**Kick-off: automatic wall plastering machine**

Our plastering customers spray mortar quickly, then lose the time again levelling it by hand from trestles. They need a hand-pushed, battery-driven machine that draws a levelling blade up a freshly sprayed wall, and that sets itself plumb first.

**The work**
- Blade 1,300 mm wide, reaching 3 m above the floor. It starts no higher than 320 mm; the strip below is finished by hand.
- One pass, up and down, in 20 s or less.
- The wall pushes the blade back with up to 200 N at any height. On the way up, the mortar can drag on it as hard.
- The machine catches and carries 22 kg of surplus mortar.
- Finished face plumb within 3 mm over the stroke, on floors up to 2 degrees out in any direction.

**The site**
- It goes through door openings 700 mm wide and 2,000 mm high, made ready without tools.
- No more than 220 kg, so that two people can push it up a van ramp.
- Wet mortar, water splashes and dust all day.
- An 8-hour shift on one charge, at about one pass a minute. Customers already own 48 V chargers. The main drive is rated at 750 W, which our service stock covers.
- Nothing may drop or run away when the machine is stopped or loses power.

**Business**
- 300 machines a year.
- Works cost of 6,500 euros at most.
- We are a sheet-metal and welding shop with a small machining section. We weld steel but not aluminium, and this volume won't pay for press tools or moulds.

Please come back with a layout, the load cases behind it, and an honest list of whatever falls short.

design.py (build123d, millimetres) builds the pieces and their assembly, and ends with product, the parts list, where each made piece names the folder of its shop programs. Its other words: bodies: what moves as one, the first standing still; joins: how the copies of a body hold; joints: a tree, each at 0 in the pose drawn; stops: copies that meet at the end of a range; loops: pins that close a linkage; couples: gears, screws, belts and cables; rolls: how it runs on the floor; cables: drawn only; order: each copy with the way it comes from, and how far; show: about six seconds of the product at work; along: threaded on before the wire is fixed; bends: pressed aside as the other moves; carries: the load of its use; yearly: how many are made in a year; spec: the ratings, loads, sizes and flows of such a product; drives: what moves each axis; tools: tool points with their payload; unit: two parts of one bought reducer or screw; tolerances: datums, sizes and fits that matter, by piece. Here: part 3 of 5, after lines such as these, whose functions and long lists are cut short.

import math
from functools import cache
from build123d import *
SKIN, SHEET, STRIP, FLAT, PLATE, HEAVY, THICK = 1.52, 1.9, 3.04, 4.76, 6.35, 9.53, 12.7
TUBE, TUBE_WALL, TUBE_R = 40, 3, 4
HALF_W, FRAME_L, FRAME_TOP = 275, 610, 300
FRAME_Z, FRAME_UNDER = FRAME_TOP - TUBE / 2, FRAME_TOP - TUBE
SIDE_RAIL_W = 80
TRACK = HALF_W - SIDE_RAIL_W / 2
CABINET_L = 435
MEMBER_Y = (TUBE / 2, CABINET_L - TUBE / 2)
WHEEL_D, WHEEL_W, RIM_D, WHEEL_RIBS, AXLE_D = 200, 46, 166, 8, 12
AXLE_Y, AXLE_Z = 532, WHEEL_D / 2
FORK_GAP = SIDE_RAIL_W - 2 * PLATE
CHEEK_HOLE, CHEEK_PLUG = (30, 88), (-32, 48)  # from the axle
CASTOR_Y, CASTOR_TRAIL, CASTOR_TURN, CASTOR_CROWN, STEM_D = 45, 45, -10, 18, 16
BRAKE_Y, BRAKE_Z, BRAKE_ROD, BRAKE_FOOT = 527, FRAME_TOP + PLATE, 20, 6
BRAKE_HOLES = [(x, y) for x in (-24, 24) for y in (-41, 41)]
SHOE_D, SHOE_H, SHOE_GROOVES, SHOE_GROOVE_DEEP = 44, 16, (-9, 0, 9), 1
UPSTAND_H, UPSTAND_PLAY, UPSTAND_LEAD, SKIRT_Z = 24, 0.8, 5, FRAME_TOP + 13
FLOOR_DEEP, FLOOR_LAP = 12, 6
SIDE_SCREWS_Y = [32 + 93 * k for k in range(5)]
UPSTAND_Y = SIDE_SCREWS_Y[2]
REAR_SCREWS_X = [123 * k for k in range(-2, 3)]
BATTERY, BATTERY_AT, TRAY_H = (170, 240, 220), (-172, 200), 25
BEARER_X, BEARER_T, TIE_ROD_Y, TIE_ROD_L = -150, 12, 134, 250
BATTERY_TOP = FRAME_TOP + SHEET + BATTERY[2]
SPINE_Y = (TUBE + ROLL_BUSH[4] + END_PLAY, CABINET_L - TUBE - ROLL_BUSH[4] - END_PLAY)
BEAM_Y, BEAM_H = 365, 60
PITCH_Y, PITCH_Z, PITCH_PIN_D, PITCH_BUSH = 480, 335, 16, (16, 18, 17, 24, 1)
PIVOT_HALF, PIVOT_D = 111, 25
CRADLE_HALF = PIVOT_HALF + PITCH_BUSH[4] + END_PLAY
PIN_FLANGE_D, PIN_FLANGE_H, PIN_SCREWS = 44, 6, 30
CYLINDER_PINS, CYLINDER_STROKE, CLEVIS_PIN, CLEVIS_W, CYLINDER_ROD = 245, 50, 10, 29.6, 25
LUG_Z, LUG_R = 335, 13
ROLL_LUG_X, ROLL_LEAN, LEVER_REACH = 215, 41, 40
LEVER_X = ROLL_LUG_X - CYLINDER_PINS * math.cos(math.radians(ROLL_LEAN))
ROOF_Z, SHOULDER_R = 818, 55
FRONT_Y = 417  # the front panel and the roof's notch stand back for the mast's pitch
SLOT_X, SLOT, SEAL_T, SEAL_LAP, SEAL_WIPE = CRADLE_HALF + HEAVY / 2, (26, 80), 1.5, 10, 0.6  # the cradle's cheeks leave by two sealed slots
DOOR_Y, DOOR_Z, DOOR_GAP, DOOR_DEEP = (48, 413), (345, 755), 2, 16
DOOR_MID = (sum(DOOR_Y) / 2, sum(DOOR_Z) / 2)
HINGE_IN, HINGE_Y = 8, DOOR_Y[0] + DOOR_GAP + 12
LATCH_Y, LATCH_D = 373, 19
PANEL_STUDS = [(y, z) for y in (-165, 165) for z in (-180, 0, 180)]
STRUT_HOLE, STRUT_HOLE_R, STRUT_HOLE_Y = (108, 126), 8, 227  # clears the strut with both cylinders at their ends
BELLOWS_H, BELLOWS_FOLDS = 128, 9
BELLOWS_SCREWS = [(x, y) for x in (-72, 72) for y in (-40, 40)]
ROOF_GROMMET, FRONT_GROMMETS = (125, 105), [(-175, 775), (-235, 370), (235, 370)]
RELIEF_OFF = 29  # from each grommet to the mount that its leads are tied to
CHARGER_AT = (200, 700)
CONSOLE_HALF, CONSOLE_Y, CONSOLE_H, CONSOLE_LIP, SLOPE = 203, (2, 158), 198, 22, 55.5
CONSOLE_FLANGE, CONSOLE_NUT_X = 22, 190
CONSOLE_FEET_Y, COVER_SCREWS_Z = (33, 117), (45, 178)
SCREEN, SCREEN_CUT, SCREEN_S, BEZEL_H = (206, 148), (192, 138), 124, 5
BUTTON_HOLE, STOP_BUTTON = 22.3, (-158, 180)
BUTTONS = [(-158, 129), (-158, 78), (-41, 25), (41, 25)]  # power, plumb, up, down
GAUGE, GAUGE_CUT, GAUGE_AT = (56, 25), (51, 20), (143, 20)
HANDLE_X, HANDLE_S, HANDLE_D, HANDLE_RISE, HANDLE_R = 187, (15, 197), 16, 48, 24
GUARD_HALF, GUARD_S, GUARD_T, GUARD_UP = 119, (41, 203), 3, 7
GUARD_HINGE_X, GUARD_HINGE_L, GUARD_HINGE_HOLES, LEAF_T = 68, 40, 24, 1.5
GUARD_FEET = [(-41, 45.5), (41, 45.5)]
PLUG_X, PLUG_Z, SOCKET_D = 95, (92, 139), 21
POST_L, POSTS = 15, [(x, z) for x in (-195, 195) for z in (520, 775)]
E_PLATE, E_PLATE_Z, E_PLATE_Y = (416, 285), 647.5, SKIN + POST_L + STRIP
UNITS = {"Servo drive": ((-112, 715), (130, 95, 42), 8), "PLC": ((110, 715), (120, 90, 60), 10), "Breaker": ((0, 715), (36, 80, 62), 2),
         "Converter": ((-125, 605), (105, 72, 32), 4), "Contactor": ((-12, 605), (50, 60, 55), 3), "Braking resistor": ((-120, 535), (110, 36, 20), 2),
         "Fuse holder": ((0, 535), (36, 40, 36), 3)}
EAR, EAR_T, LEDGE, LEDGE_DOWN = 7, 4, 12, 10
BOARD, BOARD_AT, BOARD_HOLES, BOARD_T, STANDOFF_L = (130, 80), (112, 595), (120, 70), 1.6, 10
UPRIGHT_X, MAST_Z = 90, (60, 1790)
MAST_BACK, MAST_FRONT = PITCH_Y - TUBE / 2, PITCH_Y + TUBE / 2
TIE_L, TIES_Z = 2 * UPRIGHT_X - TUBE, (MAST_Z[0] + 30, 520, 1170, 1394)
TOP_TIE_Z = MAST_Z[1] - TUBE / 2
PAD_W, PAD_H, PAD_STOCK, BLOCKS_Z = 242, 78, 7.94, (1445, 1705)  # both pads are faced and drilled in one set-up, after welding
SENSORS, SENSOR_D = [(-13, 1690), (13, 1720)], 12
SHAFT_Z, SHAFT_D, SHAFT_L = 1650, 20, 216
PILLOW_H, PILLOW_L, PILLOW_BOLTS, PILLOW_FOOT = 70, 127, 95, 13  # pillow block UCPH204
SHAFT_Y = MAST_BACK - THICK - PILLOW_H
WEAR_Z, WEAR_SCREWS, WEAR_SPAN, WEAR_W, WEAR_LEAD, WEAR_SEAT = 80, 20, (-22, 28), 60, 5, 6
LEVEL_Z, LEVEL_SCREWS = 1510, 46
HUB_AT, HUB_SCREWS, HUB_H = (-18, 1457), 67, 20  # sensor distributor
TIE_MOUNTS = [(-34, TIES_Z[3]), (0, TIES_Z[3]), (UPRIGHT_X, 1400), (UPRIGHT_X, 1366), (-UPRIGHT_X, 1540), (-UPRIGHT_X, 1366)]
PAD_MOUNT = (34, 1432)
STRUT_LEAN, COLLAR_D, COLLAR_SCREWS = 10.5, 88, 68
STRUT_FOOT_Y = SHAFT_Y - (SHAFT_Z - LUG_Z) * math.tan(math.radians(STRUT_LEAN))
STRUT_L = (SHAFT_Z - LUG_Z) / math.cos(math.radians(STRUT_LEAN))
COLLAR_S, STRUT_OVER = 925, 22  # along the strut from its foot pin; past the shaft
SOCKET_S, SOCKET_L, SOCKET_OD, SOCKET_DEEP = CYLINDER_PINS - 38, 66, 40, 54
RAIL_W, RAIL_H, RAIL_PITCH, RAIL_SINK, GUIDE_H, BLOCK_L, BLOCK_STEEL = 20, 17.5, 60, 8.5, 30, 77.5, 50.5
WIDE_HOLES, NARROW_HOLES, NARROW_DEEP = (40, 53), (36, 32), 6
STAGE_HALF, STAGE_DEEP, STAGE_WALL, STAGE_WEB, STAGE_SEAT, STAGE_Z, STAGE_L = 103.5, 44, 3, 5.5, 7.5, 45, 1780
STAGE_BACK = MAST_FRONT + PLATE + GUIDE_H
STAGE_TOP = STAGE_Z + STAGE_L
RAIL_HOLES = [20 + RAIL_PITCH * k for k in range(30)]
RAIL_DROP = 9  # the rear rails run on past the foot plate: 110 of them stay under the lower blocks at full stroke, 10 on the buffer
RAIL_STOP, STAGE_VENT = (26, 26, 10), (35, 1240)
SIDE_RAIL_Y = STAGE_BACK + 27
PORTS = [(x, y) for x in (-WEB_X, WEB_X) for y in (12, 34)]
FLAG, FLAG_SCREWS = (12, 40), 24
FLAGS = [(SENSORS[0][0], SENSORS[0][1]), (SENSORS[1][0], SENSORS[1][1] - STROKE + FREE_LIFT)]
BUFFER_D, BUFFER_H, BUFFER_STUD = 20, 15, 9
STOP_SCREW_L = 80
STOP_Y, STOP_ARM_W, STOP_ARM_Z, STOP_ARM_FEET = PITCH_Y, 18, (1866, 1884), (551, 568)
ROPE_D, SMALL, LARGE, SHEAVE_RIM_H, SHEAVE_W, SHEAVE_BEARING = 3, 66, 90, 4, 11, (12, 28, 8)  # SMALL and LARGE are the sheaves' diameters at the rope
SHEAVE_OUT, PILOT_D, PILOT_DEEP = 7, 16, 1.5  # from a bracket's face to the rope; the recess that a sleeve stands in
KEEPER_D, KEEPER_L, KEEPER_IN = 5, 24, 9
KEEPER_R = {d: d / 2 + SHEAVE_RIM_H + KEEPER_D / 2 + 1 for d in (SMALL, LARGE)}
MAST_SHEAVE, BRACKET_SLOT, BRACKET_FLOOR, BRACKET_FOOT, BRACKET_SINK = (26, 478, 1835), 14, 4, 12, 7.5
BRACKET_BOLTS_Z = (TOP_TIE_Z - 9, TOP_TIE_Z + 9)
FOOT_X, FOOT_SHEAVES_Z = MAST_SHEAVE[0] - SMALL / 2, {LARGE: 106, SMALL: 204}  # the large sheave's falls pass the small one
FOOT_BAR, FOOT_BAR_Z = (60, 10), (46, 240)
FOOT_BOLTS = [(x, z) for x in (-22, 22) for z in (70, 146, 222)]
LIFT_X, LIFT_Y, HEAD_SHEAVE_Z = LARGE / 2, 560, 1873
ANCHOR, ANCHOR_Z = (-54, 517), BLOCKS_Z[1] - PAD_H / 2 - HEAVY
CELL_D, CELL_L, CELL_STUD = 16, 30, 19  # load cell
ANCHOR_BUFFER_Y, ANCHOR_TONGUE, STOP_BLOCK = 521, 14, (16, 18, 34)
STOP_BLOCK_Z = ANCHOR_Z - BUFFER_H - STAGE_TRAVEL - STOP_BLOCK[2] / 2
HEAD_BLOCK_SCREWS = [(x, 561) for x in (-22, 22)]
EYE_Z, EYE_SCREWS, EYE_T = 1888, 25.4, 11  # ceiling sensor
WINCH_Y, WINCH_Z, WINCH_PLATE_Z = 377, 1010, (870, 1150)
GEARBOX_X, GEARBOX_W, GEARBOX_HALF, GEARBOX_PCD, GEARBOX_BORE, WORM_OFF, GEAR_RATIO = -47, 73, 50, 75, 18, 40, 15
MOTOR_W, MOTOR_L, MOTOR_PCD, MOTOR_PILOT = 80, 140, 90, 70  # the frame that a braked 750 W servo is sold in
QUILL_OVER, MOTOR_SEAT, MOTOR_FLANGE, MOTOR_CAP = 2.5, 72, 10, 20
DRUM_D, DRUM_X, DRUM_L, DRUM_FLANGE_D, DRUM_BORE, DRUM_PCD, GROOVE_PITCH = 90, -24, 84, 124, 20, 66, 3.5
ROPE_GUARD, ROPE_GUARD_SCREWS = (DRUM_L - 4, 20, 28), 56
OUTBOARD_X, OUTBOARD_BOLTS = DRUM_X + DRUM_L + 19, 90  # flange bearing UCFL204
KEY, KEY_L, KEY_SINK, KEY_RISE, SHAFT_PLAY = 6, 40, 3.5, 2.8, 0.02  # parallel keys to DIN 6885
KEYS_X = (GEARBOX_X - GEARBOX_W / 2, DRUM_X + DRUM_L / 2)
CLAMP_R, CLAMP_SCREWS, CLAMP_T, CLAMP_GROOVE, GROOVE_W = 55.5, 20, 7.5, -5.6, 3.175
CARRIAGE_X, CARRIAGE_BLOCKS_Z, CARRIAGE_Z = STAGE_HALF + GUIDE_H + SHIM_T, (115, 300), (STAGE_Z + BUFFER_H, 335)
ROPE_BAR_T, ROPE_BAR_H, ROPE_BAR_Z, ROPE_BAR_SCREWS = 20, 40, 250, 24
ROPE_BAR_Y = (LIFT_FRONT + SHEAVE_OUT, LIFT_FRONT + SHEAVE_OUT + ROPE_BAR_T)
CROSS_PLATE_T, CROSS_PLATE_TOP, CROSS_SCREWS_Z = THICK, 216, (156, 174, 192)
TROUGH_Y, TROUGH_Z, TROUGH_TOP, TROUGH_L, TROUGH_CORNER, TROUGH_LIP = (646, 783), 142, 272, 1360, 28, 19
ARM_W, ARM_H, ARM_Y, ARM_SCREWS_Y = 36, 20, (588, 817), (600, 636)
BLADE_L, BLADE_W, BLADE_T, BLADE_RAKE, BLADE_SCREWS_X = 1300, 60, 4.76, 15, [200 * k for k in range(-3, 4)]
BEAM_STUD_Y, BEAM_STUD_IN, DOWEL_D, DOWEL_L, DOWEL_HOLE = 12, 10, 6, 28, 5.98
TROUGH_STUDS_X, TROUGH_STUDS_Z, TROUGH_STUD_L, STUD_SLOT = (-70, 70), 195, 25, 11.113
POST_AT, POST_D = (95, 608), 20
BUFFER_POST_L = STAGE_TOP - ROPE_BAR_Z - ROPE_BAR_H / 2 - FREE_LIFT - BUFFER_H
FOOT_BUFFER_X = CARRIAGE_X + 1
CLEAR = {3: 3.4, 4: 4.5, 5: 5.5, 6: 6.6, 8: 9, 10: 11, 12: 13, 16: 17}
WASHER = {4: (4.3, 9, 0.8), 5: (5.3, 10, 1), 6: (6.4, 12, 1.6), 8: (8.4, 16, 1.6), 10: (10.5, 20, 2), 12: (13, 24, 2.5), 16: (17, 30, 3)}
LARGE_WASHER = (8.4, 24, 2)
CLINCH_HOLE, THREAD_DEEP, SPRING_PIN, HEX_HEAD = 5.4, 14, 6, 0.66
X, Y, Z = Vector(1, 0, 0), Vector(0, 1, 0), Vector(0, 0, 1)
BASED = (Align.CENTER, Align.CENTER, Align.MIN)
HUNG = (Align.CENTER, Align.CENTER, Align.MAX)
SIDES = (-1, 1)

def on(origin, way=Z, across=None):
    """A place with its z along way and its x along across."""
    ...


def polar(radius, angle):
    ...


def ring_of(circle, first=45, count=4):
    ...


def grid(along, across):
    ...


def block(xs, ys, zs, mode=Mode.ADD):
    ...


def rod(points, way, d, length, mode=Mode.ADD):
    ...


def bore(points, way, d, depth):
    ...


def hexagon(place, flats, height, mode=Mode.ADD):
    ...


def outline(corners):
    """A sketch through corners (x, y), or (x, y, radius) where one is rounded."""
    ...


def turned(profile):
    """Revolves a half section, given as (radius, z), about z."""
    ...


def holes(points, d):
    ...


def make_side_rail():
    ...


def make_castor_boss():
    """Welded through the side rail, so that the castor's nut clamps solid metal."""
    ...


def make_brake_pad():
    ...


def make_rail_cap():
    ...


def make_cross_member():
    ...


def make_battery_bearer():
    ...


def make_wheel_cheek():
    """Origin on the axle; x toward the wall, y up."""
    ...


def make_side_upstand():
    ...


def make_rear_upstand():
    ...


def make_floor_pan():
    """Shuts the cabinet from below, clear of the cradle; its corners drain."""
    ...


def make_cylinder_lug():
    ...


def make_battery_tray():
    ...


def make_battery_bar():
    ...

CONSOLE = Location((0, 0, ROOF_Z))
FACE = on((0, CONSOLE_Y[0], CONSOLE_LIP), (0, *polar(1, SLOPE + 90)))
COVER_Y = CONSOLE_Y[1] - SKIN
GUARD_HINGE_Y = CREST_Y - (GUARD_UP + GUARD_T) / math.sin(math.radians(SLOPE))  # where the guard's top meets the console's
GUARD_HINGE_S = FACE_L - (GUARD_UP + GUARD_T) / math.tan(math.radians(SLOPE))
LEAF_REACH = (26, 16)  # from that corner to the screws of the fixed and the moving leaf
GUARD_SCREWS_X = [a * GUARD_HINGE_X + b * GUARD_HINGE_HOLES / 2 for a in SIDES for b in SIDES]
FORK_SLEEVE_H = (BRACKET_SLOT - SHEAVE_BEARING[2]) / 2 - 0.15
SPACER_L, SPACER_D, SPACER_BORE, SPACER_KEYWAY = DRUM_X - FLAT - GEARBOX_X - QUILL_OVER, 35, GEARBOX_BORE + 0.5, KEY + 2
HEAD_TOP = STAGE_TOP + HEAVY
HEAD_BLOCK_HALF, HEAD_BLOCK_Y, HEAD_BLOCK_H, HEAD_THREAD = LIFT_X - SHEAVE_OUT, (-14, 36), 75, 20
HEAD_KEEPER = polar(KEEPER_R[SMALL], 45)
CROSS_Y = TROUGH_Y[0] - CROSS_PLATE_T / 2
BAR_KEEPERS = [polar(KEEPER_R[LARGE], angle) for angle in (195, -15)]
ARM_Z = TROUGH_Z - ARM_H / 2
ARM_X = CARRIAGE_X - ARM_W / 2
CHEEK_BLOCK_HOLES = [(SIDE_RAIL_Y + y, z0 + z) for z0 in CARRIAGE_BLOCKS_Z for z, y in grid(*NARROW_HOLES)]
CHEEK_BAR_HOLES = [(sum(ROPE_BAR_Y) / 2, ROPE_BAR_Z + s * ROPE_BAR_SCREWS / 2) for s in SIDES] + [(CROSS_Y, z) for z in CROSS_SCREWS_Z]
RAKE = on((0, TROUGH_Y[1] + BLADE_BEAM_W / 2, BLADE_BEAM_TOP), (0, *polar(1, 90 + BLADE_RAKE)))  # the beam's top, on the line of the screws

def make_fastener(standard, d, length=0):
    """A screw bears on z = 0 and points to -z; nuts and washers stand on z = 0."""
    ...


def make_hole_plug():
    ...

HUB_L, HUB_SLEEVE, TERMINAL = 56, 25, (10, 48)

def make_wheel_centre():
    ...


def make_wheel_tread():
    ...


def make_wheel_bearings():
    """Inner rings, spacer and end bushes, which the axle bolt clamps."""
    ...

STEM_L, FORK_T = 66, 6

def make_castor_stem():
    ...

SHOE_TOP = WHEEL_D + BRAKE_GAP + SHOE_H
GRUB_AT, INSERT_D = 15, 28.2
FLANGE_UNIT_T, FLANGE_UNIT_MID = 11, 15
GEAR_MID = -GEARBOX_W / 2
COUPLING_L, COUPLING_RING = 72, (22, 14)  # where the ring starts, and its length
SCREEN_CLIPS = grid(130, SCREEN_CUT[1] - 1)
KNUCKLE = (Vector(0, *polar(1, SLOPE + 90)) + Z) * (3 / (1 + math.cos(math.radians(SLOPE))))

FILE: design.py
def make_hinge_leaf(moving):
    """Origin on the corner where the guard's top meets the console's."""
    plane, way, reach = (Plane.XY.rotated((SLOPE, 0, 0)), -1, LEAF_REACH[1]) if moving else (Plane.XY, 1, LEAF_REACH[0])
    half, third = GUARD_HINGE_L / 2, 7
    with BuildPart() as leaf:
        extrude(plane * outline([(-half, 0), (half, 0), (half, way * (reach + 5), 2), (-half, way * (reach + 5), 2)]), amount=LEAF_T)
        bore([plane.from_local_coords((s * GUARD_HINGE_HOLES / 2, way * reach, 0)) for s in SIDES], plane.z_dir, CLEAR[3], LEAF_T)
        if moving:
            bore([KNUCKLE - X * half, KNUCKLE + X * (third - 0.1)], X, 6.4, half - third + 0.1)
            rod([KNUCKLE - X * (third - 0.1)], X, 6, 2 * third - 0.2)
            bore([KNUCKLE - X * half], X, 3.1, 2 * half)
        else:
            bore([KNUCKLE - X * third], X, 6.4, 2 * third)
            rod([KNUCKLE - X * half, KNUCKLE + X * third], X, 6, half - third)
            rod([KNUCKLE - X * half], X, 3, 2 * half)
    return leaf.part


def make_guard_foot():
    with BuildPart() as foot:
        Cone(4, 3, GUARD_UP, align=BASED)
    return foot.part


def make_socket():
    with BuildPart() as socket:
        turned([(0, -16), (SOCKET_D / 2, -16), (SOCKET_D / 2, 0), (14, 0), (14, 3), (11, 3), (11, 14), (8, 14), (8, 4), (0, 4)])
        block((6.5, 8.5), (-1, 1), (4, 14))  # key
    return socket.part


PLUG_L = 62


def make_plug():
    with BuildPart() as plug:
        turned([(11, 4), (14, 4), (14, 22), (11.5, 24), (11.5, 42), (10, 44), (10, 54), (6, PLUG_L), (0, PLUG_L), (0, 14), (11, 14)])
    return plug.part


def make_socket_cap():
    with BuildPart() as cap:
        turned([(11, 4), (14, 4), (14, 17, 1), (0, 17), (0, 14), (11, 14)])
    return cap.part


TONGUE_Z, TONGUE_T = DOOR_DEEP + SKIN, 2.5


def make_latch_body():
    """z points into the cabinet."""
    with BuildPart() as body:
        with BuildSketch():
            SlotOverall(88, 28, rotation=90)
        extrude(amount=-3)
        rod([(0, 0, 0)], Z, LATCH_D, TONGUE_Z - 0.1)
        bore([(0, 0, -3)], Z, 10.1, 30)
        bore([(0, 22, -3)], Z, 20, 2)  # finger recess
    return body.part


def make_latch_handle():
    with BuildPart() as handle:
        with BuildSketch(Plane.XY.offset(-3.05)):
            with Locations((0, -4)):
                SlotOverall(62, 16, rotation=90)
        extrude(amount=-3)
        with BuildSketch(Plane.XY.offset(-6.05)):  # lock barrel and keyhole
            with Locations((0, -23)):
                Circle(6)
                Circle(5.4, mode=Mode.SUBTRACT)
                Rectangle(1.6, 7)
        extrude(amount=1, mode=Mode.SUBTRACT)
        rod([(0, 0, -3.05)], Z, 10, TONGUE_Z + 3.05)
        block((-3.5, 3.5), (-3.5, 3.5), (TONGUE_Z, TONGUE_Z + TONGUE_T - 0.2))
        bore([(0, 0, TONGUE_Z + TONGUE_T)], -Z, 4, 11)
    return handle.part


def make_latch_tongue():
    with BuildPart() as tongue:
        with BuildSketch(Plane.XY.offset(TONGUE_Z)):
            with Locations((12, 0)):
                SlotOverall(44, 18)
            Rectangle(7.1, 7.1, mode=Mode.SUBTRACT)
        extrude(amount=TONGUE_T)
        chamfer(tongue.faces().sort_by(Axis.Z)[0].outer_wire().edges(), 1.2)  # rides up on the keeper
    return tongue.part


BELLOWS_FLANGE = 2


def make_bellows():
    """Origin on the roof, in the middle of the strut's hole."""
    lean = math.radians(STRUT_LEAN)
    neck = STRUT_FOOT_Y + (ROOF_Z + BELLOWS_H - LUG_Z) * math.tan(lean) - STRUT_HOLE_Y

    def folds(wall, top):
        steps, rings = 2 * BELLOWS_FOLDS, []
        for k in range(steps + 1):
            f, less = k / steps, 2 * wall + 10 * (k % 2)
            w, h = 116 + (62 - 116) * f - less, 126 + (62 - 126) * f - less
            rings.append(Pos(0, neck * f, min(BELLOWS_H * f, top)) * outline([(a * w / 2, b * h / 2, 0.3 * w) for a, b in ((1, 1), (-1, 1), (-1, -1), (1, -1))]))
        return Solid.make_loft([r.outer_wire() for r in rings], ruled=True)

    with BuildPart() as boot:
        with BuildSketch():
            RectangleRounded(164, 134, 8)
            holes(BELLOWS_SCREWS, CLEAR[4])
        extrude(amount=1.2 * BELLOWS_FLANGE)  # free; the strips squeeze it
        add(folds(0, BELLOWS_H))
        add(folds(2, BELLOWS_H - 2), mode=Mode.SUBTRACT)
        with BuildSketch(Plane(on((0, neck, BELLOWS_H), (0, math.sin(lean), math.cos(lean))))):
            RectangleRounded(TUBE - 0.8, TUBE - 0.8, TUBE_R)  # stretched onto the strut
        extrude(amount=8, both=True, mode=Mode.SUBTRACT)
    return boot.part


# ================================================================ electrics
TERMINALS, POLE_D, POLE_H, SWITCH_INLET = [(-45, -80), (-45, 80)], 22, 12, (62, -40)


def make_battery():
    with BuildPart() as pack:
        Box(*BATTERY, align=BASED)
        fillet(pack.edges().filter_by(Axis.Z), 6)
        rod([(x, y, BATTERY[2]) for x, y in TERMINALS], Z, POLE_D, POLE_H)
        rod([(*SWITCH_INLET, BATTERY[2])], Z, 10, POLE_H)
    return pack.part


def make_pole_cap():
    """It is stretched over the pole and its lead."""
    r = POLE_D / 2 - 0.3
    with BuildPart() as cap:
        turned([(r, 0), (r + 2, 0), (r + 2, POLE_H + 6), (4.5, POLE_H + 18), (3, POLE_H + 18), (3, POLE_H + 16.5), (r, POLE_H + 5)])
    return cap.part


def terminal_of(name, k, row):
    _, (w, h, deep), ways = UNITS[name]
    return (k - (ways - 1) / 2) * (w - 4) / ways, row * (h - LEDGE) / 2, deep - LEDGE_DOWN


def make_unit(name):
    """A housed unit with two ears, cooling slots, and two rows of terminals."""
    _, (w, h, deep), ways = UNITS[name]
    span = w + 2 * EAR
    with BuildPart() as unit:
        Box(w, h, deep, align=BASED)
        Box(span + 11, 16, EAR_T, align=BASED)
        for s in SIDES:
            block((2 - w / 2, w / 2 - 2), (s * (h / 2 - LEDGE), s * h / 2), (deep - LEDGE_DOWN, deep), Mode.SUBTRACT)
            bore([terminal_of(name, k, s) for k in range(ways)], -Z, 8, 2)
        with Locations((0, 0, deep)), GridLocations(9, 0, w // 9 - 1, 1):
            Box(3, h - 2 * LEDGE - 6, 3, mode=Mode.SUBTRACT)
        bore([(s * span / 2, 0, 0) for s in SIDES], Z, CLEAR[4], EAR_T)
    return unit.part


def make_inclinometer():
    with BuildPart() as sensor:
        Box(LEVEL_SCREWS + 10, 32, 4, align=BASED)
        Box(35, 32, 46, align=BASED)
        fillet(sensor.edges().group_by(Axis.Z)[-1], 3)
        bore([(s * LEVEL_SCREWS / 2, 0, 0) for s in SIDES], Z, CLEAR[4], 4)
    return sensor.part


HUB_PORTS = [(11 * k, 0, HUB_H) for k in range(-2, 3)]


def make_sensor_hub():
    with BuildPart() as hub:
        Box(HUB_SCREWS + 10, 24, EAR_T, align=BASED)
        Box(HUB_SCREWS - 10, 24, HUB_H - 6, align=BASED)
        rod(HUB_PORTS, -Z, 8, 6)
        bore([(s * HUB_SCREWS / 2, 0, 0) for s in SIDES], Z, CLEAR[4], EAR_T)
    return hub.part


def make_ceiling_sensor():
    """Looks up, along y."""
    with BuildPart() as eye:
        Box(20, EYE_SCREWS + 8, EYE_T, align=BASED)
        rod([(x, 0, EYE_T / 2) for x in (-5, 5)], Y, 7, EYE_SCREWS / 2 + 5)
        bore([(0, s * EYE_SCREWS / 2, 0) for s in SIDES], Z, CLEAR[3], EYE_T)
    return eye.part


def make_load_cell():
    """Hangs by its stud, which points to -z, and takes the rope's terminal."""
    with BuildPart() as cell:
        Cylinder(CELL_D / 2, CELL_L - 8, align=BASED)
        hexagon(Pos(0, 0, CELL_L - 8), 13, 8)
        rod([(0, 0, 0)], -Z, 6, CELL_STUD)
        rod([(0, 0, CELL_L / 3)], Y, 6, CELL_D)
        bore([(0, 0, CELL_L)], -Z, 6, TERMINAL[0] + 2)
    return cell.part


SENSOR_L, SENSOR_TIP = 50, STAGE_BACK - STRIP - 2.3


def make_travel_switch():
    """Its sensing face is z = 0."""
    with BuildPart() as switch:
        Cylinder(SENSOR_D / 2, SENSOR_L, align=HUNG)
        rod([(0, 0, -SENSOR_L)], -Z, 7, 8)
    return switch.part


# ================================================================ where every copy stands
def lift(places, z, flip=False):
    """The same places, moved along their own z, and turned over if asked."""
    return [p * Pos(0, 0, z) * Rot(180 * flip, 0, 0) for p in places]


def within(place, points, z=0, flip=False):
    return lift([place * Pos(*p) for p in points], z, flip)


def sideways(x, y, z, across=Y):
    """A left and a right place, each with its z pointing outward."""
    return [on((s * x, y, z), s * X, across) for s in SIDES]


def both_plates(inner, thick, y, z):
    """A left and a right plate whose inner faces stand at x = -inner and inner."""
    return [on((x, y, z), X) for x in (-inner - thick, inner)]


CASTORS = [Location((s * TRACK, CASTOR_Y, FRAME_UNDER), (0, 0, CASTOR_TURN)) for s in SIDES]
WHEELS = sideways(TRACK, AXLE_Y, AXLE_Z) + [c * on((0, -CASTOR_TRAIL, AXLE_Z - FRAME_UNDER), X) for c in CASTORS]
BRAKES = [Pos(s * TRACK, BRAKE_Y, BRAKE_Z) for s in SIDES]
TIE_RODS = [Pos(BEARER_X, BATTERY_AT[1] + s * TIE_ROD_Y, 0) for s in SIDES]
STRUT_WAY, ROLL_WAY = Vector(0, *polar(1, 90 - STRUT_LEAN)), Vector(-polar(1, ROLL_LEAN)[0], 0, polar(1, ROLL_LEAN)[1])
STRUT = on((0, STRUT_FOOT_Y, LUG_Z), STRUT_WAY, X.cross(STRUT_WAY))
ROLLER = on((ROLL_LUG_X, BEAM_Y, LUG_Z), ROLL_WAY, ROLL_WAY.cross(Y))
PIN_SEAT = Rot(-90, 0, 0)
CLEVISES = [STRUT * PIN_SEAT * Pos(0, 0, -15), ROLLER * PIN_SEAT * Pos(0, 0, -15)]
ROD_EYE, SOCKET_EYE = ROLLER * Pos(0, 0, CYLINDER_PINS) * PIN_SEAT * Pos(0, 0, -12.5), STRUT * Pos(0, 0, CYLINDER_PINS) * PIN_SEAT * Pos(0, 0, -20)
PITCH_PINS = sideways(CRADLE_HALF + HEAVY, PITCH_Y, PITCH_Z)
DOOR, SIDE_PANEL = on((-HALF_W, *DOOR_MID), X), on((HALF_W, *DOOR_MID), -X)
LATCH = on((-HALF_W, LATCH_Y, DOOR_MID[1]), X)
DOOR_X, LUGS_Z = HINGE_IN - HALF_W, (DOOR_Z[0] + 1, DOOR_Z[1] - 1)
PANEL_FACE, BELLOWS = CONSOLE * FACE, Pos(0, STRUT_HOLE_Y, ROOF_Z)
GUARD_HINGES = [Pos(s * GUARD_HINGE_X, GUARD_HINGE_Y, ROOF_Z + CONSOLE_H) for s in SIDES]
LEAF_SCREWS = [Pos(x, GUARD_HINGE_Y + LEAF_REACH[0], ROOF_Z + CONSOLE_H) for x in GUARD_SCREWS_X]
GUARD_SCREWS = within(PANEL_FACE, [(x, GUARD_HINGE_S - LEAF_REACH[1]) for x in GUARD_SCREWS_X], GUARD_UP)
CONSOLE_FEET = [Pos(s * CONSOLE_NUT_X, y, ROOF_Z) for s in SIDES for y in CONSOLE_FEET_Y]
COVER_SCREWS = [on((s * CONSOLE_NUT_X, COVER_Y, ROOF_Z + z), Y) for s in SIDES for z in COVER_SCREWS_Z]
SOCKETS = [on((PLUG_X, CONSOLE_Y[1], ROOF_Z + z), Y) for z in PLUG_Z] + [on((CHARGER_AT[0], FRONT_Y + SKIN, CHARGER_AT[1]), Y)]
ON_PLATE = {name: on((x, E_PLATE_Y, z), Y) for name, ((x, z), _, _) in UNITS.items()}
UNIT_EARS = [p for name, place in ON_PLATE.items() for p in within(place, ring_of(UNITS[name][1][0] + 2 * EAR, 0, 2))]
BOARD_PLACE = on((BOARD_AT[0], E_PLATE_Y + STANDOFF_L, BOARD_AT[1]), Y, -X)
PILLOWS = [on((s * UPRIGHT_X, MAST_BACK - THICK, SHAFT_Z), -Y, s * Z) for s in SIDES]
WINCH = on((0, WINCH_Y, WINCH_Z), X)
GEARBOX, DRUM, OUTBOARD = WINCH * Pos(0, 0, GEARBOX_X), WINCH * Pos(0, 0, DRUM_X), WINCH * Pos(0, 0, OUTBOARD_X + THICK) * Rot(0, 0, 90)
SERVO = Pos(GEARBOX_X + GEAR_MID, WINCH_Y + WORM_OFF, WINCH_Z + MOTOR_SEAT)
CLAMP = DRUM * Pos(CLAMP_R, 0, DRUM_L + FLAT)
INSERTS = [on((s * UPRIGHT_X, SHAFT_Y, SHAFT_Z), -s * X, -Y) for s in SIDES] + [OUTBOARD * Pos(0, 0, FLANGE_UNIT_MID) * Rot(0, 0, 90)]
STRUT_HEAD = STRUT * Pos(0, 0, STRUT_L)
RAILS = [on((s * UPRIGHT_X, STAGE_BACK, STAGE_Z - RAIL_DROP), -Y, Z) for s in SIDES] + sideways(STAGE_HALF, SIDE_RAIL_Y, STAGE_Z, Z)
WIDE_BLOCKS = [r * Pos(z - STAGE_Z + RAIL_DROP, 0, 0) for z in BLOCKS_Z for r in RAILS[:2]]
NARROW_BLOCKS = [r * Pos(z - STAGE_Z, 0, 0) for z in CARRIAGE_BLOCKS_Z for r in RAILS[2:]]
FOOT_SHEAVE_PLATE, ROPE_BAR, BRACKET = on((FOOT_X, STAGE_BACK, 0), -Y), on((0, ROPE_BAR_Y[0], ROPE_BAR_Z), -Y), on(MAST_SHEAVE, X)
# each on its bracket's face, with z toward the sheave: carriage, stage foot lower and upper, stage head left and right; the mast's sheave runs in its fork
AXLES = [ROPE_BAR, *within(FOOT_SHEAVE_PLATE, [(0, z) for z in FOOT_SHEAVES_Z.values()], FOOT_BAR[1]), *sideways(HEAD_BLOCK_HALF, LIFT_Y, HEAD_SHEAVE_Z)]
SHEAVE_PLACES = [*lift(AXLES, SHEAVE_OUT), BRACKET]
KEEPER_HOLES = [*within(ROPE_BAR, BAR_KEEPERS), *within(FOOT_SHEAVE_PLATE, [(0, z - KEEPER_R[d]) for d, z in FOOT_SHEAVES_Z.items()], FOOT_BAR[1]),
                *sideways(HEAD_BLOCK_HALF, LIFT_Y + HEAD_KEEPER[0], HEAD_SHEAVE_Z + HEAD_KEEPER[1])]
RING_OUT = SHEAVE_OUT + SHEAVE_BEARING[2] / 2
CELL, GUARD_BAR = on((*ANCHOR, ANCHOR_Z), -Z), on((DRUM_X + DRUM_L / 2, MAST_BACK - PLATE, WINCH_Z), -Y)
COUPLINGS = [on((-140, 468, 960), (0, *polar(1, -75))), on((-136, 440, 968), -Z)]
RAIL_STOPS = [r * Pos(RAIL_HOLES[-1], 0, RAIL_H) for r in RAILS[:2]]
HANDLE_FEET = within(PANEL_FACE, [(s * HANDLE_X, u) for s in SIDES for u in HANDLE_S], -SKIN - FLAT, True)
BEAM_STUDS = [Pos(s * ARM_X, TROUGH_Y[1] + BEAM_STUD_Y, TROUGH_Z) for s in SIDES]
TROUGH_STUDS = [on((x, TROUGH_Y[0], TROUGH_STUDS_Z), -Y) for x in TROUGH_STUDS_X]
WING_SEATS = lift(BEAM_STUDS, -ARM_H, True) + lift(TROUGH_STUDS, CROSS_PLATE_T)
WEAR_BLOCKS = [on((s * UPRIGHT_X, MAST_FRONT + PLATE, WEAR_Z), Y, -X) for s in SIDES]
FLAG_PLACES = [on((x, STAGE_BACK, z), -Y) for x, z in FLAGS]

STOP_PLACE, LEVEL = on((0, STAGE_BACK, STOP_BLOCK_Z), -Y), on((UPRIGHT_X, MAST_BACK - PLATE, LEVEL_Z), -Y, Z)
POST_PLACES = [Pos(s * POST_AT[0], POST_AT[1], STAGE_TOP) for s in SIDES]
CAPS = [Pos(s * UPRIGHT_X, PITCH_Y, MAST_Z[1]) for s in SIDES]
HUB, EYE = on((HUB_AT[0], MAST_FRONT, HUB_AT[1]), -Y), on((0, LIFT_Y + HEAD_BLOCK_Y[0], EYE_Z), -Y)
CHEEK_OUT = CARRIAGE_X + HEAVY

AT = {
    # chassis
    "Side rail": [Pos(s * TRACK, 0, FRAME_Z) for s in SIDES],
    "Rail cap": [on((s * TRACK, y, FRAME_Z), Y) for y in (0, FRAME_L - STRIP) for s in SIDES],
    "Cross member": [Pos(0, y, FRAME_Z) for y in MEMBER_Y],
    "Battery bearer": [Pos(BEARER_X, CABINET_L / 2, FRAME_TOP)],
    "Castor boss": CASTORS, "Brake pad": lift(BRAKES, -PLATE),
    "Wheel cheek": both_plates(HALF_W - SIDE_RAIL_W, PLATE, AXLE_Y, AXLE_Z) + both_plates(HALF_W - PLATE, PLATE, AXLE_Y, AXLE_Z),
    "Side upstand": [on((s * (HALF_W - SKIN - UPSTAND_PLAY - PLATE), UPSTAND_Y, FRAME_TOP), s * X, s * Y) for s in SIDES],
    "Floor pan": [Pos(0, CABINET_L / 2, FRAME_UNDER - FLOOR_DEEP)],
    "Rear upstand": [on((0, SKIN + PLATE, FRAME_TOP), -Y)],
    "Cylinder lug": [on((ROLL_LUG_X, BEAM_Y, FRAME_TOP), -Y), on((0, STRUT_FOOT_Y, FRAME_TOP), X)],
    "Battery tray": [Pos(*BATTERY_AT, FRAME_TOP)],
    "Battery": [Pos(*BATTERY_AT, FRAME_TOP + SHEET)], "Pole cap": within(Pos(*BATTERY_AT, BATTERY_TOP), TERMINALS),
    "Battery rod": lift(TIE_RODS, FRAME_TOP - BEARER_T + TIE_ROD_L),
    "Battery rod nut": lift(TIE_RODS, FRAME_TOP),
    "Battery bar": [Pos(BEARER_X, BATTERY_AT[1], BATTERY_TOP)],
    "Battery bar nut": lift(TIE_RODS, BATTERY_TOP + PLATE),
    "Cheek plug": sideways(HALF_W, AXLE_Y + CHEEK_PLUG[0], AXLE_Z + CHEEK_PLUG[1]),
    "Wheel centre": WHEELS, "Wheel tread": WHEELS, "Wheel bearings": WHEELS,
    "Axle bolt": lift(WHEELS[:2], SIDE_RAIL_W / 2) + lift(WHEELS[2:], FORK_GAP / 2 + FORK_T),
    "Axle nut": lift(WHEELS[:2], -SIDE_RAIL_W / 2, True) + lift(WHEELS[2:], -FORK_GAP / 2 - FORK_T, True),
    "Castor stem": CASTORS, "Castor fork": CASTORS,
    "Castor washer": lift(CASTORS, TUBE), "Castor nut": lift(CASTORS, TUBE + WASHER[STEM_D][2]),
    "Brake actuator housing": BRAKES, "Brake actuator motor": BRAKES, "Brake actuator rod": BRAKES,
    "Brake screw": [p for b in BRAKES for p in within(b, BRAKE_HOLES, BRAKE_FOOT)],
    "Brake shoe": lift(BRAKES, SHOE_TOP - SHOE_H - BRAKE_Z),
    # cradle and cylinders
    "Cradle spine": [Pos(0, sum(SPINE_Y) / 2, FRAME_Z)],
    "Cradle beam": [Pos(0, BEAM_Y, FRAME_TOP + BEAM_H / 2)],
    "Cradle cheek": both_plates(CRADLE_HALF, HEAVY, PITCH_Y, PITCH_Z),
    "Roll lever": [on((LEVER_X - LEVER_REACH, BEAM_Y, FRAME_TOP + BEAM_H), -Y)],
    "Roll bush": [on((0, y, FRAME_Z), s * Y) for s, y in zip(SIDES, SPINE_Y)],
    "Roll pin": [on((0, y, FRAME_Z), s * Y) for s, y in zip(SIDES, (0, CABINET_L))],
    "Spring pin": [Pos(0, y, FRAME_TOP) for y in MEMBER_Y] + [STRUT_HEAD * on((TUBE / 2, 0, 0), X)],
    "Pitch pin": PITCH_PINS,
    "Pitch pin screw": [p for pin in PITCH_PINS for p in within(pin, ring_of(PIN_SCREWS, 0, 2), PIN_FLANGE_H)],
    "Cylinder housing": [STRUT, ROLLER], "Cylinder rod": [STRUT, ROLLER],
    "Clevis screw": CLEVISES, "Rod eye screw": [ROD_EYE], "Socket screw": [SOCKET_EYE],
    "Clevis nut": lift([*CLEVISES, ROD_EYE, SOCKET_EYE], 0, True),
    # cabinet
    "Cabinet shell": [Pos(0, 0, FRAME_TOP)],
    "Rear panel": [on((0, SKIN, FRAME_TOP), -Y)],
    "Front panel": [on((0, FRONT_Y + SKIN, FRAME_TOP), -Y)],
    "Skirt screw": [p for y in SIDE_SCREWS_Y for p in sideways(HALF_W, y, SKIRT_Z)] + [on((x, 0, SKIRT_Z), -Y) for x in REAR_SCREWS_X],
    "Slot seal": [on((s * SLOT_X, FRONT_Y + SKIN + SEAL_T, FRAME_TOP), -Y) for s in SIDES],
    "Door": [DOOR], "Door seal": lift([DOOR], SKIN),
    "Hinge lug": [Pos(DOOR_X, HINGE_Y, LUGS_Z[0] - PLATE), Pos(DOOR_X, HINGE_Y, LUGS_Z[1])],
    "Hinge washer": [Pos(DOOR_X, HINGE_Y, LUGS_Z[0])],
    "Hinge screw, thread lock": [on((DOOR_X, HINGE_Y, z), -s * Z) for s, z in zip(SIDES, LUGS_Z)],
    "Latch keeper": [Pos(DOOR_DEEP - HALF_W, FRONT_Y, DOOR_MID[1])],
    "Latch body": [LATCH], "Latch handle": [LATCH], "Latch tongue": [LATCH],
    "Latch nut": lift([LATCH], SKIN), "Latch screw, thread lock": lift([LATCH], TONGUE_Z + TONGUE_T + WASHER[4][2]), "Latch washer": lift([LATCH], TONGUE_Z + TONGUE_T),
    "Side panel": [SIDE_PANEL], "Panel frame": lift([SIDE_PANEL], SKIN),
    "Panel stud": within(SIDE_PANEL, PANEL_STUDS, SKIN),
    "Panel nut": within(SIDE_PANEL, PANEL_STUDS, 2 * SKIN),
    "Grommet": [Pos(*ROOF_GROMMET, ROOF_Z - SKIN)] + [on((x, FRONT_Y, z), Y) for x, z in FRONT_GROMMETS],
    "Relief mount": [on((ROOF_GROMMET[0], ROOF_GROMMET[1] + RELIEF_OFF, ROOF_Z - SKIN), -Z)] + [on((x, FRONT_Y, z - RELIEF_OFF), -Y) for x, z in FRONT_GROMMETS],
    "Bellows": [BELLOWS],
    "Bellows strip": within(BELLOWS, [(x, 0) for x, _ in BELLOWS_SCREWS[::2]], BELLOWS_FLANGE),
    "Bellows screw": within(BELLOWS, BELLOWS_SCREWS, BELLOWS_FLANGE + SKIN),
    "Roof clinch nut": within(BELLOWS, BELLOWS_SCREWS, -SKIN, True),
    # electrics
    "Plate post": [on((x, SKIN, z), Y) for x, z in POSTS],
    "Electrical plate": [on((0, E_PLATE_Y, E_PLATE_Z), -Y)],
    "Plate screw": [on((x, E_PLATE_Y, z), Y) for x, z in POSTS],
    **{name: [place] for name, place in ON_PLATE.items()},
    "Unit screw": lift(UNIT_EARS, EAR_T), "Plate clinch nut": lift(UNIT_EARS, -STRIP, True),
    "Driver board": [BOARD_PLACE],
    "Board standoff": within(BOARD_PLACE, grid(*BOARD_HOLES), -STANDOFF_L),
    "Board screw": within(BOARD_PLACE, grid(*BOARD_HOLES), BOARD_T),
    # console
    "Console top": [CONSOLE],
    "Console side left": [Pos(-CONSOLE_HALF, 0, ROOF_Z)], "Console side right": [Pos(CONSOLE_HALF, 0, ROOF_Z)],
    "Console cover": [on((0, CONSOLE_Y[1], ROOF_Z), -Y)],
    "Console clinch nut": lift(CONSOLE_FEET, SKIN) + lift(COVER_SCREWS, -SKIN, True),
    "Console screw": lift(CONSOLE_FEET, -SKIN, True), "Cover screw": lift(COVER_SCREWS, SKIN),
    "Handle": within(PANEL_FACE, [(s * HANDLE_X, HANDLE_S[0]) for s in SIDES]),
    "Handle washer": HANDLE_FEET, "Handle screw": lift(HANDLE_FEET, WASHER[6][2]),
    "Handle backing": [PANEL_FACE * Pos(s * HANDLE_X, sum(HANDLE_S) / 2, -SKIN - FLAT) * Rot(0, 0, 180 * (s < 0)) for s in SIDES],
    "Touch screen": within(PANEL_FACE, [(0, SCREEN_S)]), "Screen glass": within(PANEL_FACE, [(0, SCREEN_S)]),
    "Screen clip": [PANEL_FACE * Pos(x, SCREEN_S + y) * Rot(0, 0, 180 * (y < 0)) for x, y in SCREEN_CLIPS],
    "Power button": within(PANEL_FACE, BUTTONS[:1]), "Push button": within(PANEL_FACE, BUTTONS[1:]),
    "Emergency stop body": within(PANEL_FACE, [STOP_BUTTON]), "Emergency stop head": within(PANEL_FACE, [STOP_BUTTON]),
    "Button nut": within(PANEL_FACE, [*BUTTONS, STOP_BUTTON], -SKIN, True),
    "Battery gauge": within(PANEL_FACE, [GAUGE_AT]),
    "Screen guard": lift([PANEL_FACE], GUARD_UP), "Guard foot": within(PANEL_FACE, GUARD_FEET),
    "Fixed hinge leaf": GUARD_HINGES, "Moving hinge leaf": GUARD_HINGES,
    "Leaf screw": lift(LEAF_SCREWS, LEAF_T), "Leaf nut": lift(LEAF_SCREWS, -SKIN, True),
    "Guard screw": lift(GUARD_SCREWS, 0, True), "Guard nut": lift(GUARD_SCREWS, GUARD_T + LEAF_T),
    "Socket": SOCKETS[:2], "Charge socket": SOCKETS[2:], "Socket nut": lift(SOCKETS, -SKIN, True), "Plug": SOCKETS[:2], "Socket cap": SOCKETS[2:],
    # fixed mast
    "Upright": [Pos(s * UPRIGHT_X, PITCH_Y, PITCH_Z) for s in SIDES],
    "Upright cap": CAPS,
    "Mast tie": [Pos(0, PITCH_Y, z) for z in TIES_Z], "Top tie": [Pos(0, PITCH_Y, TOP_TIE_Z)],
    "Pivot bar": [on((0, PITCH_Y, PITCH_Z), X)],
    "Pitch bush": sideways(PIVOT_HALF, PITCH_Y, PITCH_Z),
    "Lower block pad": [on((0, MAST_FRONT + PLATE, BLOCKS_Z[0]), -Y)], "Upper block pad": [on((0, MAST_FRONT + PLATE, BLOCKS_Z[1]), -Y)],
    "Anchor plate": [Pos(0, MAST_FRONT, ANCHOR_Z)],
    "Bearing pad": [on((s * UPRIGHT_X, MAST_BACK, SHAFT_Z), -Y) for s in SIDES],
    "Winch plate": [on((0, MAST_BACK, WINCH_Z), -Y)],
    "Rope guard": [GUARD_BAR], "Rope guard screw": within(GUARD_BAR, ring_of(ROPE_GUARD_SCREWS, 0, 2), -PLATE, True),
    "Gearbox cheek": [GEARBOX], "Bearing cheek": lift([WINCH], OUTBOARD_X),
    "Wear block": WEAR_BLOCKS, "Wear pad": lift(WEAR_BLOCKS, -PLATE),
    "Wear block screw, thread lock": [p for b in WEAR_BLOCKS for p in within(b, ring_of(WEAR_SCREWS, 90, 2), WEAR_SEAT)],
    "Sheave bracket": [BRACKET],
    "Bracket bolt": [on((MAST_SHEAVE[0], MAST_BACK - BRACKET_FOOT + BRACKET_SINK, z), -Y) for z in BRACKET_BOLTS_Z],
    "Bracket pad": [on((MAST_SHEAVE[0], MAST_FRONT, TOP_TIE_Z), Y)],
    "Fork sleeve": lift([BRACKET, BRACKET * Rot(180, 0, 0)], -FORK_SLEEVE_H - SHEAVE_BEARING[2] / 2),
    "Fork screw": lift([BRACKET], -15), "Fork nut": lift([BRACKET], -15, True),
    "Large sheave": SHEAVE_PLACES[:2], "Sheave": SHEAVE_PLACES[2:], "Sheave sleeve": lift(AXLES, -PILOT_DEEP),
    **{f"Sheave bearing {ring}": lift(SHEAVE_PLACES, -SHEAVE_BEARING[2] / 2) for ring in ("inner", "outer")},
    "Sheave washer": lift(AXLES, RING_OUT),
    "Sheave screw, thread lock": lift(AXLES[:1] + AXLES[3:], RING_OUT + WASHER[8][2]), "Foot sheave screw, thread lock": lift(AXLES[1:3], RING_OUT + WASHER[8][2]),
    "Rope keeper": lift(KEEPER_HOLES, KEEPER_L - KEEPER_IN) + [BRACKET * Pos(0, KEEPER_R[SMALL], KEEPER_L / 2)],
    "Load cell": [CELL], "Load cell nut": lift([CELL], -HEAVY, True), "Rope terminal": lift([CELL], CELL_L), "Terminal lock nut": lift([CELL], CELL_L),
    "Rubber buffer": [*lift(CAPS, PLATE), on((0, ANCHOR_BUFFER_Y, ANCHOR_Z), -Z), *[Pos(s * FOOT_BUFFER_X, SIDE_RAIL_Y, STAGE_Z) for s in SIDES], *lift(POST_PLACES, -BUFFER_POST_L, True)],
    "Inclinometer": [LEVEL], "Inclinometer pad": lift([LEVEL], -PLATE), "Inclinometer screw": within(LEVEL, ring_of(LEVEL_SCREWS, 0, 2), 4),
    "Travel switch": [on((x, SENSOR_TIP, z), Y) for x, z in SENSORS],
    "Switch nut": [on((x, y, z), s * Y) for s, y in zip(SIDES, (MAST_FRONT, MAST_FRONT + PLATE)) for x, z in SENSORS],
    "Sensor hub": [HUB], "Hub screw": within(HUB, ring_of(HUB_SCREWS, 0, 2), EAR_T),
    "Tie mount": [on((x, MAST_BACK, z), -Y) for x, z in TIE_MOUNTS] + [on((PAD_MOUNT[0], MAST_FRONT, PAD_MOUNT[1]), -Y)],
    # strut
    "Strut socket": lift([STRUT], SOCKET_S), "Lower strut": lift([STRUT], SOCKET_S + SOCKET_L),
    "Lower collar": lift([STRUT], COLLAR_S - HEAVY), "Upper collar": lift([STRUT], COLLAR_S),
    "Collar screw": within(STRUT, ring_of(COLLAR_SCREWS, 0), COLLAR_S + HEAVY),
    "Upper strut": [STRUT_HEAD], "Strut plug": lift([STRUT_HEAD], STRUT_OVER),
    "Cross shaft": [STRUT_HEAD * PIN_SEAT],
    "Pillow block": PILLOWS, "Pillow block insert": INSERTS[:2],
    "Pillow washer": [p for b in PILLOWS for p in within(b, ring_of(PILLOW_BOLTS, 0, 2), PILLOW_FOOT)],
    "Pillow bolt": [p for b in PILLOWS for p in within(b, ring_of(PILLOW_BOLTS, 0, 2), PILLOW_FOOT + WASHER[10][2])],
    "Insert set screw": [p * on((SHAFT_D / 2 + 5, 0, GRUB_AT), X) for p in INSERTS],
    # winch
    "Gearbox case": [GEARBOX], "Gearbox output": [GEARBOX], "Gearbox worm": [SERVO],
    "Gearbox seal": lift([GEARBOX], -GEARBOX_W) + lift([GEARBOX], 0, True),
    "Gearbox screw": within(GEARBOX, ring_of(GEARBOX_PCD), HEAVY),
    "Servo stator": [SERVO], "Servo cap": [SERVO], "Servo rotor": [SERVO],
    "Servo screw": within(SERVO, ring_of(MOTOR_PCD), MOTOR_FLANGE),
    "Lead coupling": COUPLINGS, "Coupling ring": lift(COUPLINGS, COUPLING_RING[0]),
    "Drum": [DRUM], "Drum flange": lift([DRUM], -FLAT) + lift([DRUM], DRUM_L),
    "Drum screw, thread lock": within(DRUM, ring_of(DRUM_PCD), -FLAT, True) + within(DRUM, ring_of(DRUM_PCD), DRUM_L + FLAT),
    "Rope clamp": [CLAMP], "Clamp screw, thread lock": within(CLAMP, ring_of(CLAMP_SCREWS, 90, 2), CLAMP_T),
    "Winch shaft": [WINCH], "Drum spacer": lift([DRUM], -SPACER_L - FLAT),
    "Shaft key": [WINCH * on((d / 2 - KEY_SINK, 0, z), X, Z) for z, d in zip(KEYS_X, (GEARBOX_BORE, DRUM_BORE))],
    "Shaft washer": lift([GEARBOX], -GEARBOX_W - QUILL_OVER, True), "Shaft screw, thread lock": lift([GEARBOX], -GEARBOX_W - QUILL_OVER - 3, True),
    "Flange bearing": [OUTBOARD], "Flange bearing insert": INSERTS[2:],
    "Flange bearing screw": within(OUTBOARD, ring_of(OUTBOARD_BOLTS, 0, 2), FLANGE_UNIT_T),
    # stage
    "Stage profile": [Pos(0, STAGE_BACK, STAGE_Z)],
    "Rear rail": RAILS[:2], "Side guide rail": RAILS[2:],
    "Rail screw": [p for k, r in enumerate(RAILS) for p in within(r, [(x, 0) for x in (RAIL_HOLES[:-1] if k < 2 else RAIL_HOLES)], RAIL_H - RAIL_SINK)],
    "Rail stop": RAIL_STOPS, "Rail stop screw": lift(RAIL_STOPS, RAIL_STOP[2]),
    "Mast guide block": WIDE_BLOCKS, "Block wiper": [b * Rot(0, 0, turn) for b in WIDE_BLOCKS for turn in (0, 180)],
    "Mast block screw": [p for b in WIDE_BLOCKS for p in within(b, grid(*WIDE_HOLES), GUIDE_H + PLATE)],
    "Head plate": [Pos(0, STAGE_BACK, STAGE_TOP)], "Foot plate": [Pos(0, STAGE_BACK, STAGE_Z - HEAVY)],
    "Port screw": within(Pos(0, STAGE_BACK, HEAD_TOP), PORTS) + within(Pos(0, STAGE_BACK, STAGE_Z - HEAVY), PORTS, 0, True),
    "Head block": [on((0, LIFT_Y, HEAD_SHEAVE_Z), X)],
    "Ceiling sensor": [EYE], "Ceiling sensor screw": within(EYE, ring_of(EYE_SCREWS, 90, 2), EYE_T),
    "Stop arm": [on((s * UPRIGHT_X, STAGE_BACK, HEAD_TOP), X) for s in SIDES],
    "Head screw": within(Pos(0, 0, STAGE_TOP), HEAD_BLOCK_SCREWS + [(s * UPRIGHT_X, y) for s in SIDES for y in STOP_ARM_FEET], 0, True),
    "Stop screw": lift(CAPS, PLATE + BUFFER_H + HEX_HEAD * 8, True), "Stop screw nut": lift(CAPS, STOP_ARM_Z[1] - MAST_Z[1]),
    "Buffer post": lift(POST_PLACES, -BUFFER_POST_L), "Post screw": lift(POST_PLACES, HEAVY),
    "Foot sheave plate": [FOOT_SHEAVE_PLATE], "Foot sheave bolt, thread lock": within(FOOT_SHEAVE_PLATE, FOOT_BOLTS, -STAGE_WEB, True),
    "Stop block": [STOP_PLACE], "Stop block screw": within(STOP_PLACE, ring_of(20, 90, 2), STOP_BLOCK[1]),
    "Switch flag": FLAG_PLACES, "Flag screw": [p for f in FLAG_PLACES for p in within(f, ring_of(FLAG_SCREWS, 90, 2), STRIP)],
    # carriage and blade
    "Carriage block": NARROW_BLOCKS, "Block shim": lift(NARROW_BLOCKS, GUIDE_H),
    "Carriage cheek": both_plates(CARRIAGE_X, HEAVY, SIDE_RAIL_Y, CARRIAGE_Z[0]),
    "Carriage block screw": [p for y, z in CHEEK_BLOCK_HOLES for p in sideways(CHEEK_OUT, y, z)],
    "Carriage screw": [p for y, z in CHEEK_BAR_HOLES for p in sideways(CHEEK_OUT, y, z)],
    "Rope bar": [ROPE_BAR], "Cross plate": [on((0, CROSS_Y, TROUGH_Z), -Y)],
    "Blade arm": [Pos(s * ARM_X, ARM_Y[0], ARM_Z) for s in SIDES],
    "Arm bolt": [p for y in ARM_SCREWS_Y for p in sideways(CHEEK_OUT, y, ARM_Z)],
    "Arm nut": lift([p for y in ARM_SCREWS_Y for p in sideways(CARRIAGE_X - ARM_W, y, ARM_Z)], 0, True),
    "Blade beam": [Pos(0, TROUGH_Y[1], TROUGH_Z)],
    "Arm dowel": [Pos(s * ARM_X, TROUGH_Y[1] - DOWEL_D / 2, TROUGH_Z - ARM_H) for s in SIDES],
    "Beam stud, thread lock": lift(BEAM_STUDS, BEAM_STUD_IN),
    "Trough": [Pos(0, TROUGH_Y[0], TROUGH_Z)], "Trough stud": TROUGH_STUDS,
    "Wing nut washer": WING_SEATS, "Wing nut": lift(WING_SEATS, LARGE_WASHER[2]),
    "Screed strip": lift([RAKE], SHEET),
    "Strip screw": within(RAKE, [(x, 0) for x in BLADE_SCREWS_X], SHEET + BLADE_T),
}

FASTENERS = {
    "Battery rod": ("ROD", 6, TIE_ROD_L), "Battery rod nut": ("ISO4032", 6), "Battery bar nut": ("ISO7040", 6),
    "Axle bolt": ("ISO4017", AXLE_D, 100), "Axle nut": ("ISO7040", AXLE_D), "Castor washer": ("ISO7089", STEM_D), "Castor nut": ("ISO7040", STEM_D),
    "Brake screw": ("ISO4762", 5, 12), "Pitch pin screw": ("ISO4762", 5, 14),
    "Clevis nut": ("ISO7040", 8), "Skirt screw": ("ISO7380", 4, 8), "Hinge washer": ("NYLON", 5), "Latch screw, thread lock": ("ISO7380", 4, 8), "Latch washer": ("ISO7089", 4),
    "Bellows screw": ("ISO7380", 4, 8), "Roof clinch nut": ("CLINCH", 4),
    "Plate screw": ("ISO4762", 5, 12), "Unit screw": ("ISO7380", 4, 10), "Plate clinch nut": ("CLINCH", 4), "Board screw": ("ISO7380", 3, 6),
    "Console clinch nut": ("CLINCH", 4), "Console screw": ("ISO7380", 4, 8), "Cover screw": ("ISO7380", 4, 8), "Handle screw": ("ISO4762", 6, 16), "Handle washer": ("ISO7089", 6),
    "Leaf screw": ("ISO7380", 3, 6), "Leaf nut": ("ISO4032", 3), "Guard screw": ("ISO7380", 3, 8), "Guard nut": ("ISO4032", 3),
    "Wear block screw, thread lock": ("ISO7380", 5, 12), "Bracket bolt": ("ISO4762", 6, 50), "Fork nut": ("ISO7040", 8), "Rope guard screw": ("ISO7380", 6, 20),
    "Sheave washer": ("ISO7089", 8), "Sheave screw, thread lock": ("ISO7380", 8, 30), "Foot sheave screw, thread lock": ("ISO7380", 8, 22), "Terminal lock nut": ("ISO4032", 6), "Load cell nut": ("ISO7040", 6),
    "Inclinometer screw": ("ISO7380", 4, 10), "Hub screw": ("ISO7380", 4, 10), "Ceiling sensor screw": ("ISO7380", 3, 16),
    "Collar screw": ("ISO4762", 6, 20),
    "Pillow washer": ("ISO7089", 10), "Pillow bolt": ("ISO4762", 10, 25), "Insert set screw": ("ISO4026", 6, 5),
    "Gearbox screw": ("ISO7380", 6, 18), "Servo screw": ("ISO4762", 6, 20), "Drum screw, thread lock": ("ISO7380", 5, 12), "Clamp screw, thread lock": ("ISO7380", 4, 12),
    "Shaft screw, thread lock": ("ISO7380", 6, 16), "Flange bearing screw": ("ISO4762", 10, 25),
    "Rail screw": ("ISO4762", 5, 16), "Mast block screw": ("ISO4762", 6, 16), "Port screw": ("ISO4762", 6, 25), "Head screw": ("ISO4762", 6, 20),
    "Stop screw": ("ISO4017", 8, STOP_SCREW_L), "Stop screw nut": ("ISO4032", 8), "Post screw": ("ISO4762", 6, 20), "Foot sheave bolt, thread lock": ("ISO7380", 6, 16),
    "Stop block screw": ("ISO4762", 5, 25), "Rail stop screw": ("ISO4762", 5, 35), "Flag screw": ("ISO10642", 3, 8),
    "Carriage block screw": ("ISO4762", 5, 14), "Carriage screw": ("ISO4762", 6, 20), "Arm nut": ("ISO7040", 8),
    "Arm dowel": ("ISO2338", DOWEL_D, DOWEL_L), "Beam stud, thread lock": ("ROD", 8, 45), "Wing nut": ("DIN315", 8), "Strip screw": ("ISO10642", 5, 16),
}


def placed(name, shape=None):
    shape = shape or make_fastener(*FASTENERS[name])
    return [place * shape for place in AT[name]]


if __name__ == "__main__":
    assembly = Compound(children=[
        *placed("Side rail", make_side_rail()),  # Side rail
        *placed("Rail cap", make_rail_cap()),  # Rail cap
        *placed("Cross member", make_cross_member()),  # Cross member
        *placed("Battery bearer", make_battery_bearer()),  # Battery bearer
        *placed("Castor boss", make_castor_boss()),  # Castor boss
        *placed("Brake pad", make_brake_pad()),  # Brake pad
        *placed("Wheel cheek", make_wheel_cheek()),  # Wheel cheek
        *placed("Side upstand", make_side_upstand()),  # Side upstand
        *placed("Rear upstand", make_rear_upstand()),  # Rear upstand
        *placed("Floor pan", make_floor_pan()),  # Floor pan
        *placed("Cylinder lug", make_cylinder_lug()),  # Cylinder lug
        *placed("Battery tray", make_battery_tray()),  # Battery tray
        *placed("Battery", make_battery()),  # Battery
        *placed("Pole cap", make_pole_cap()),  # Pole cap
        *placed("Battery rod"),  # Battery rod
        *placed("Battery rod nut"),  # Battery rod nut
        *placed("Battery bar", make_battery_bar()),  # Battery bar
        *placed("Battery bar nut"),  # Battery bar nut
        *placed("Cheek plug", make_hole_plug()),  # Cheek plug
        *placed("Wheel centre", make_wheel_centre()),  # Wheel centre
        *placed("Wheel tread", make_wheel_tread()),  # Wheel tread
        *placed("Wheel bearings", make_wheel_bearings()),  # Wheel bearings
        *placed("Axle bolt"),  # Axle bolt
        *placed("Axle nut"),  # Axle nut
        *placed("Castor stem", make_castor_stem()),  # Castor stem
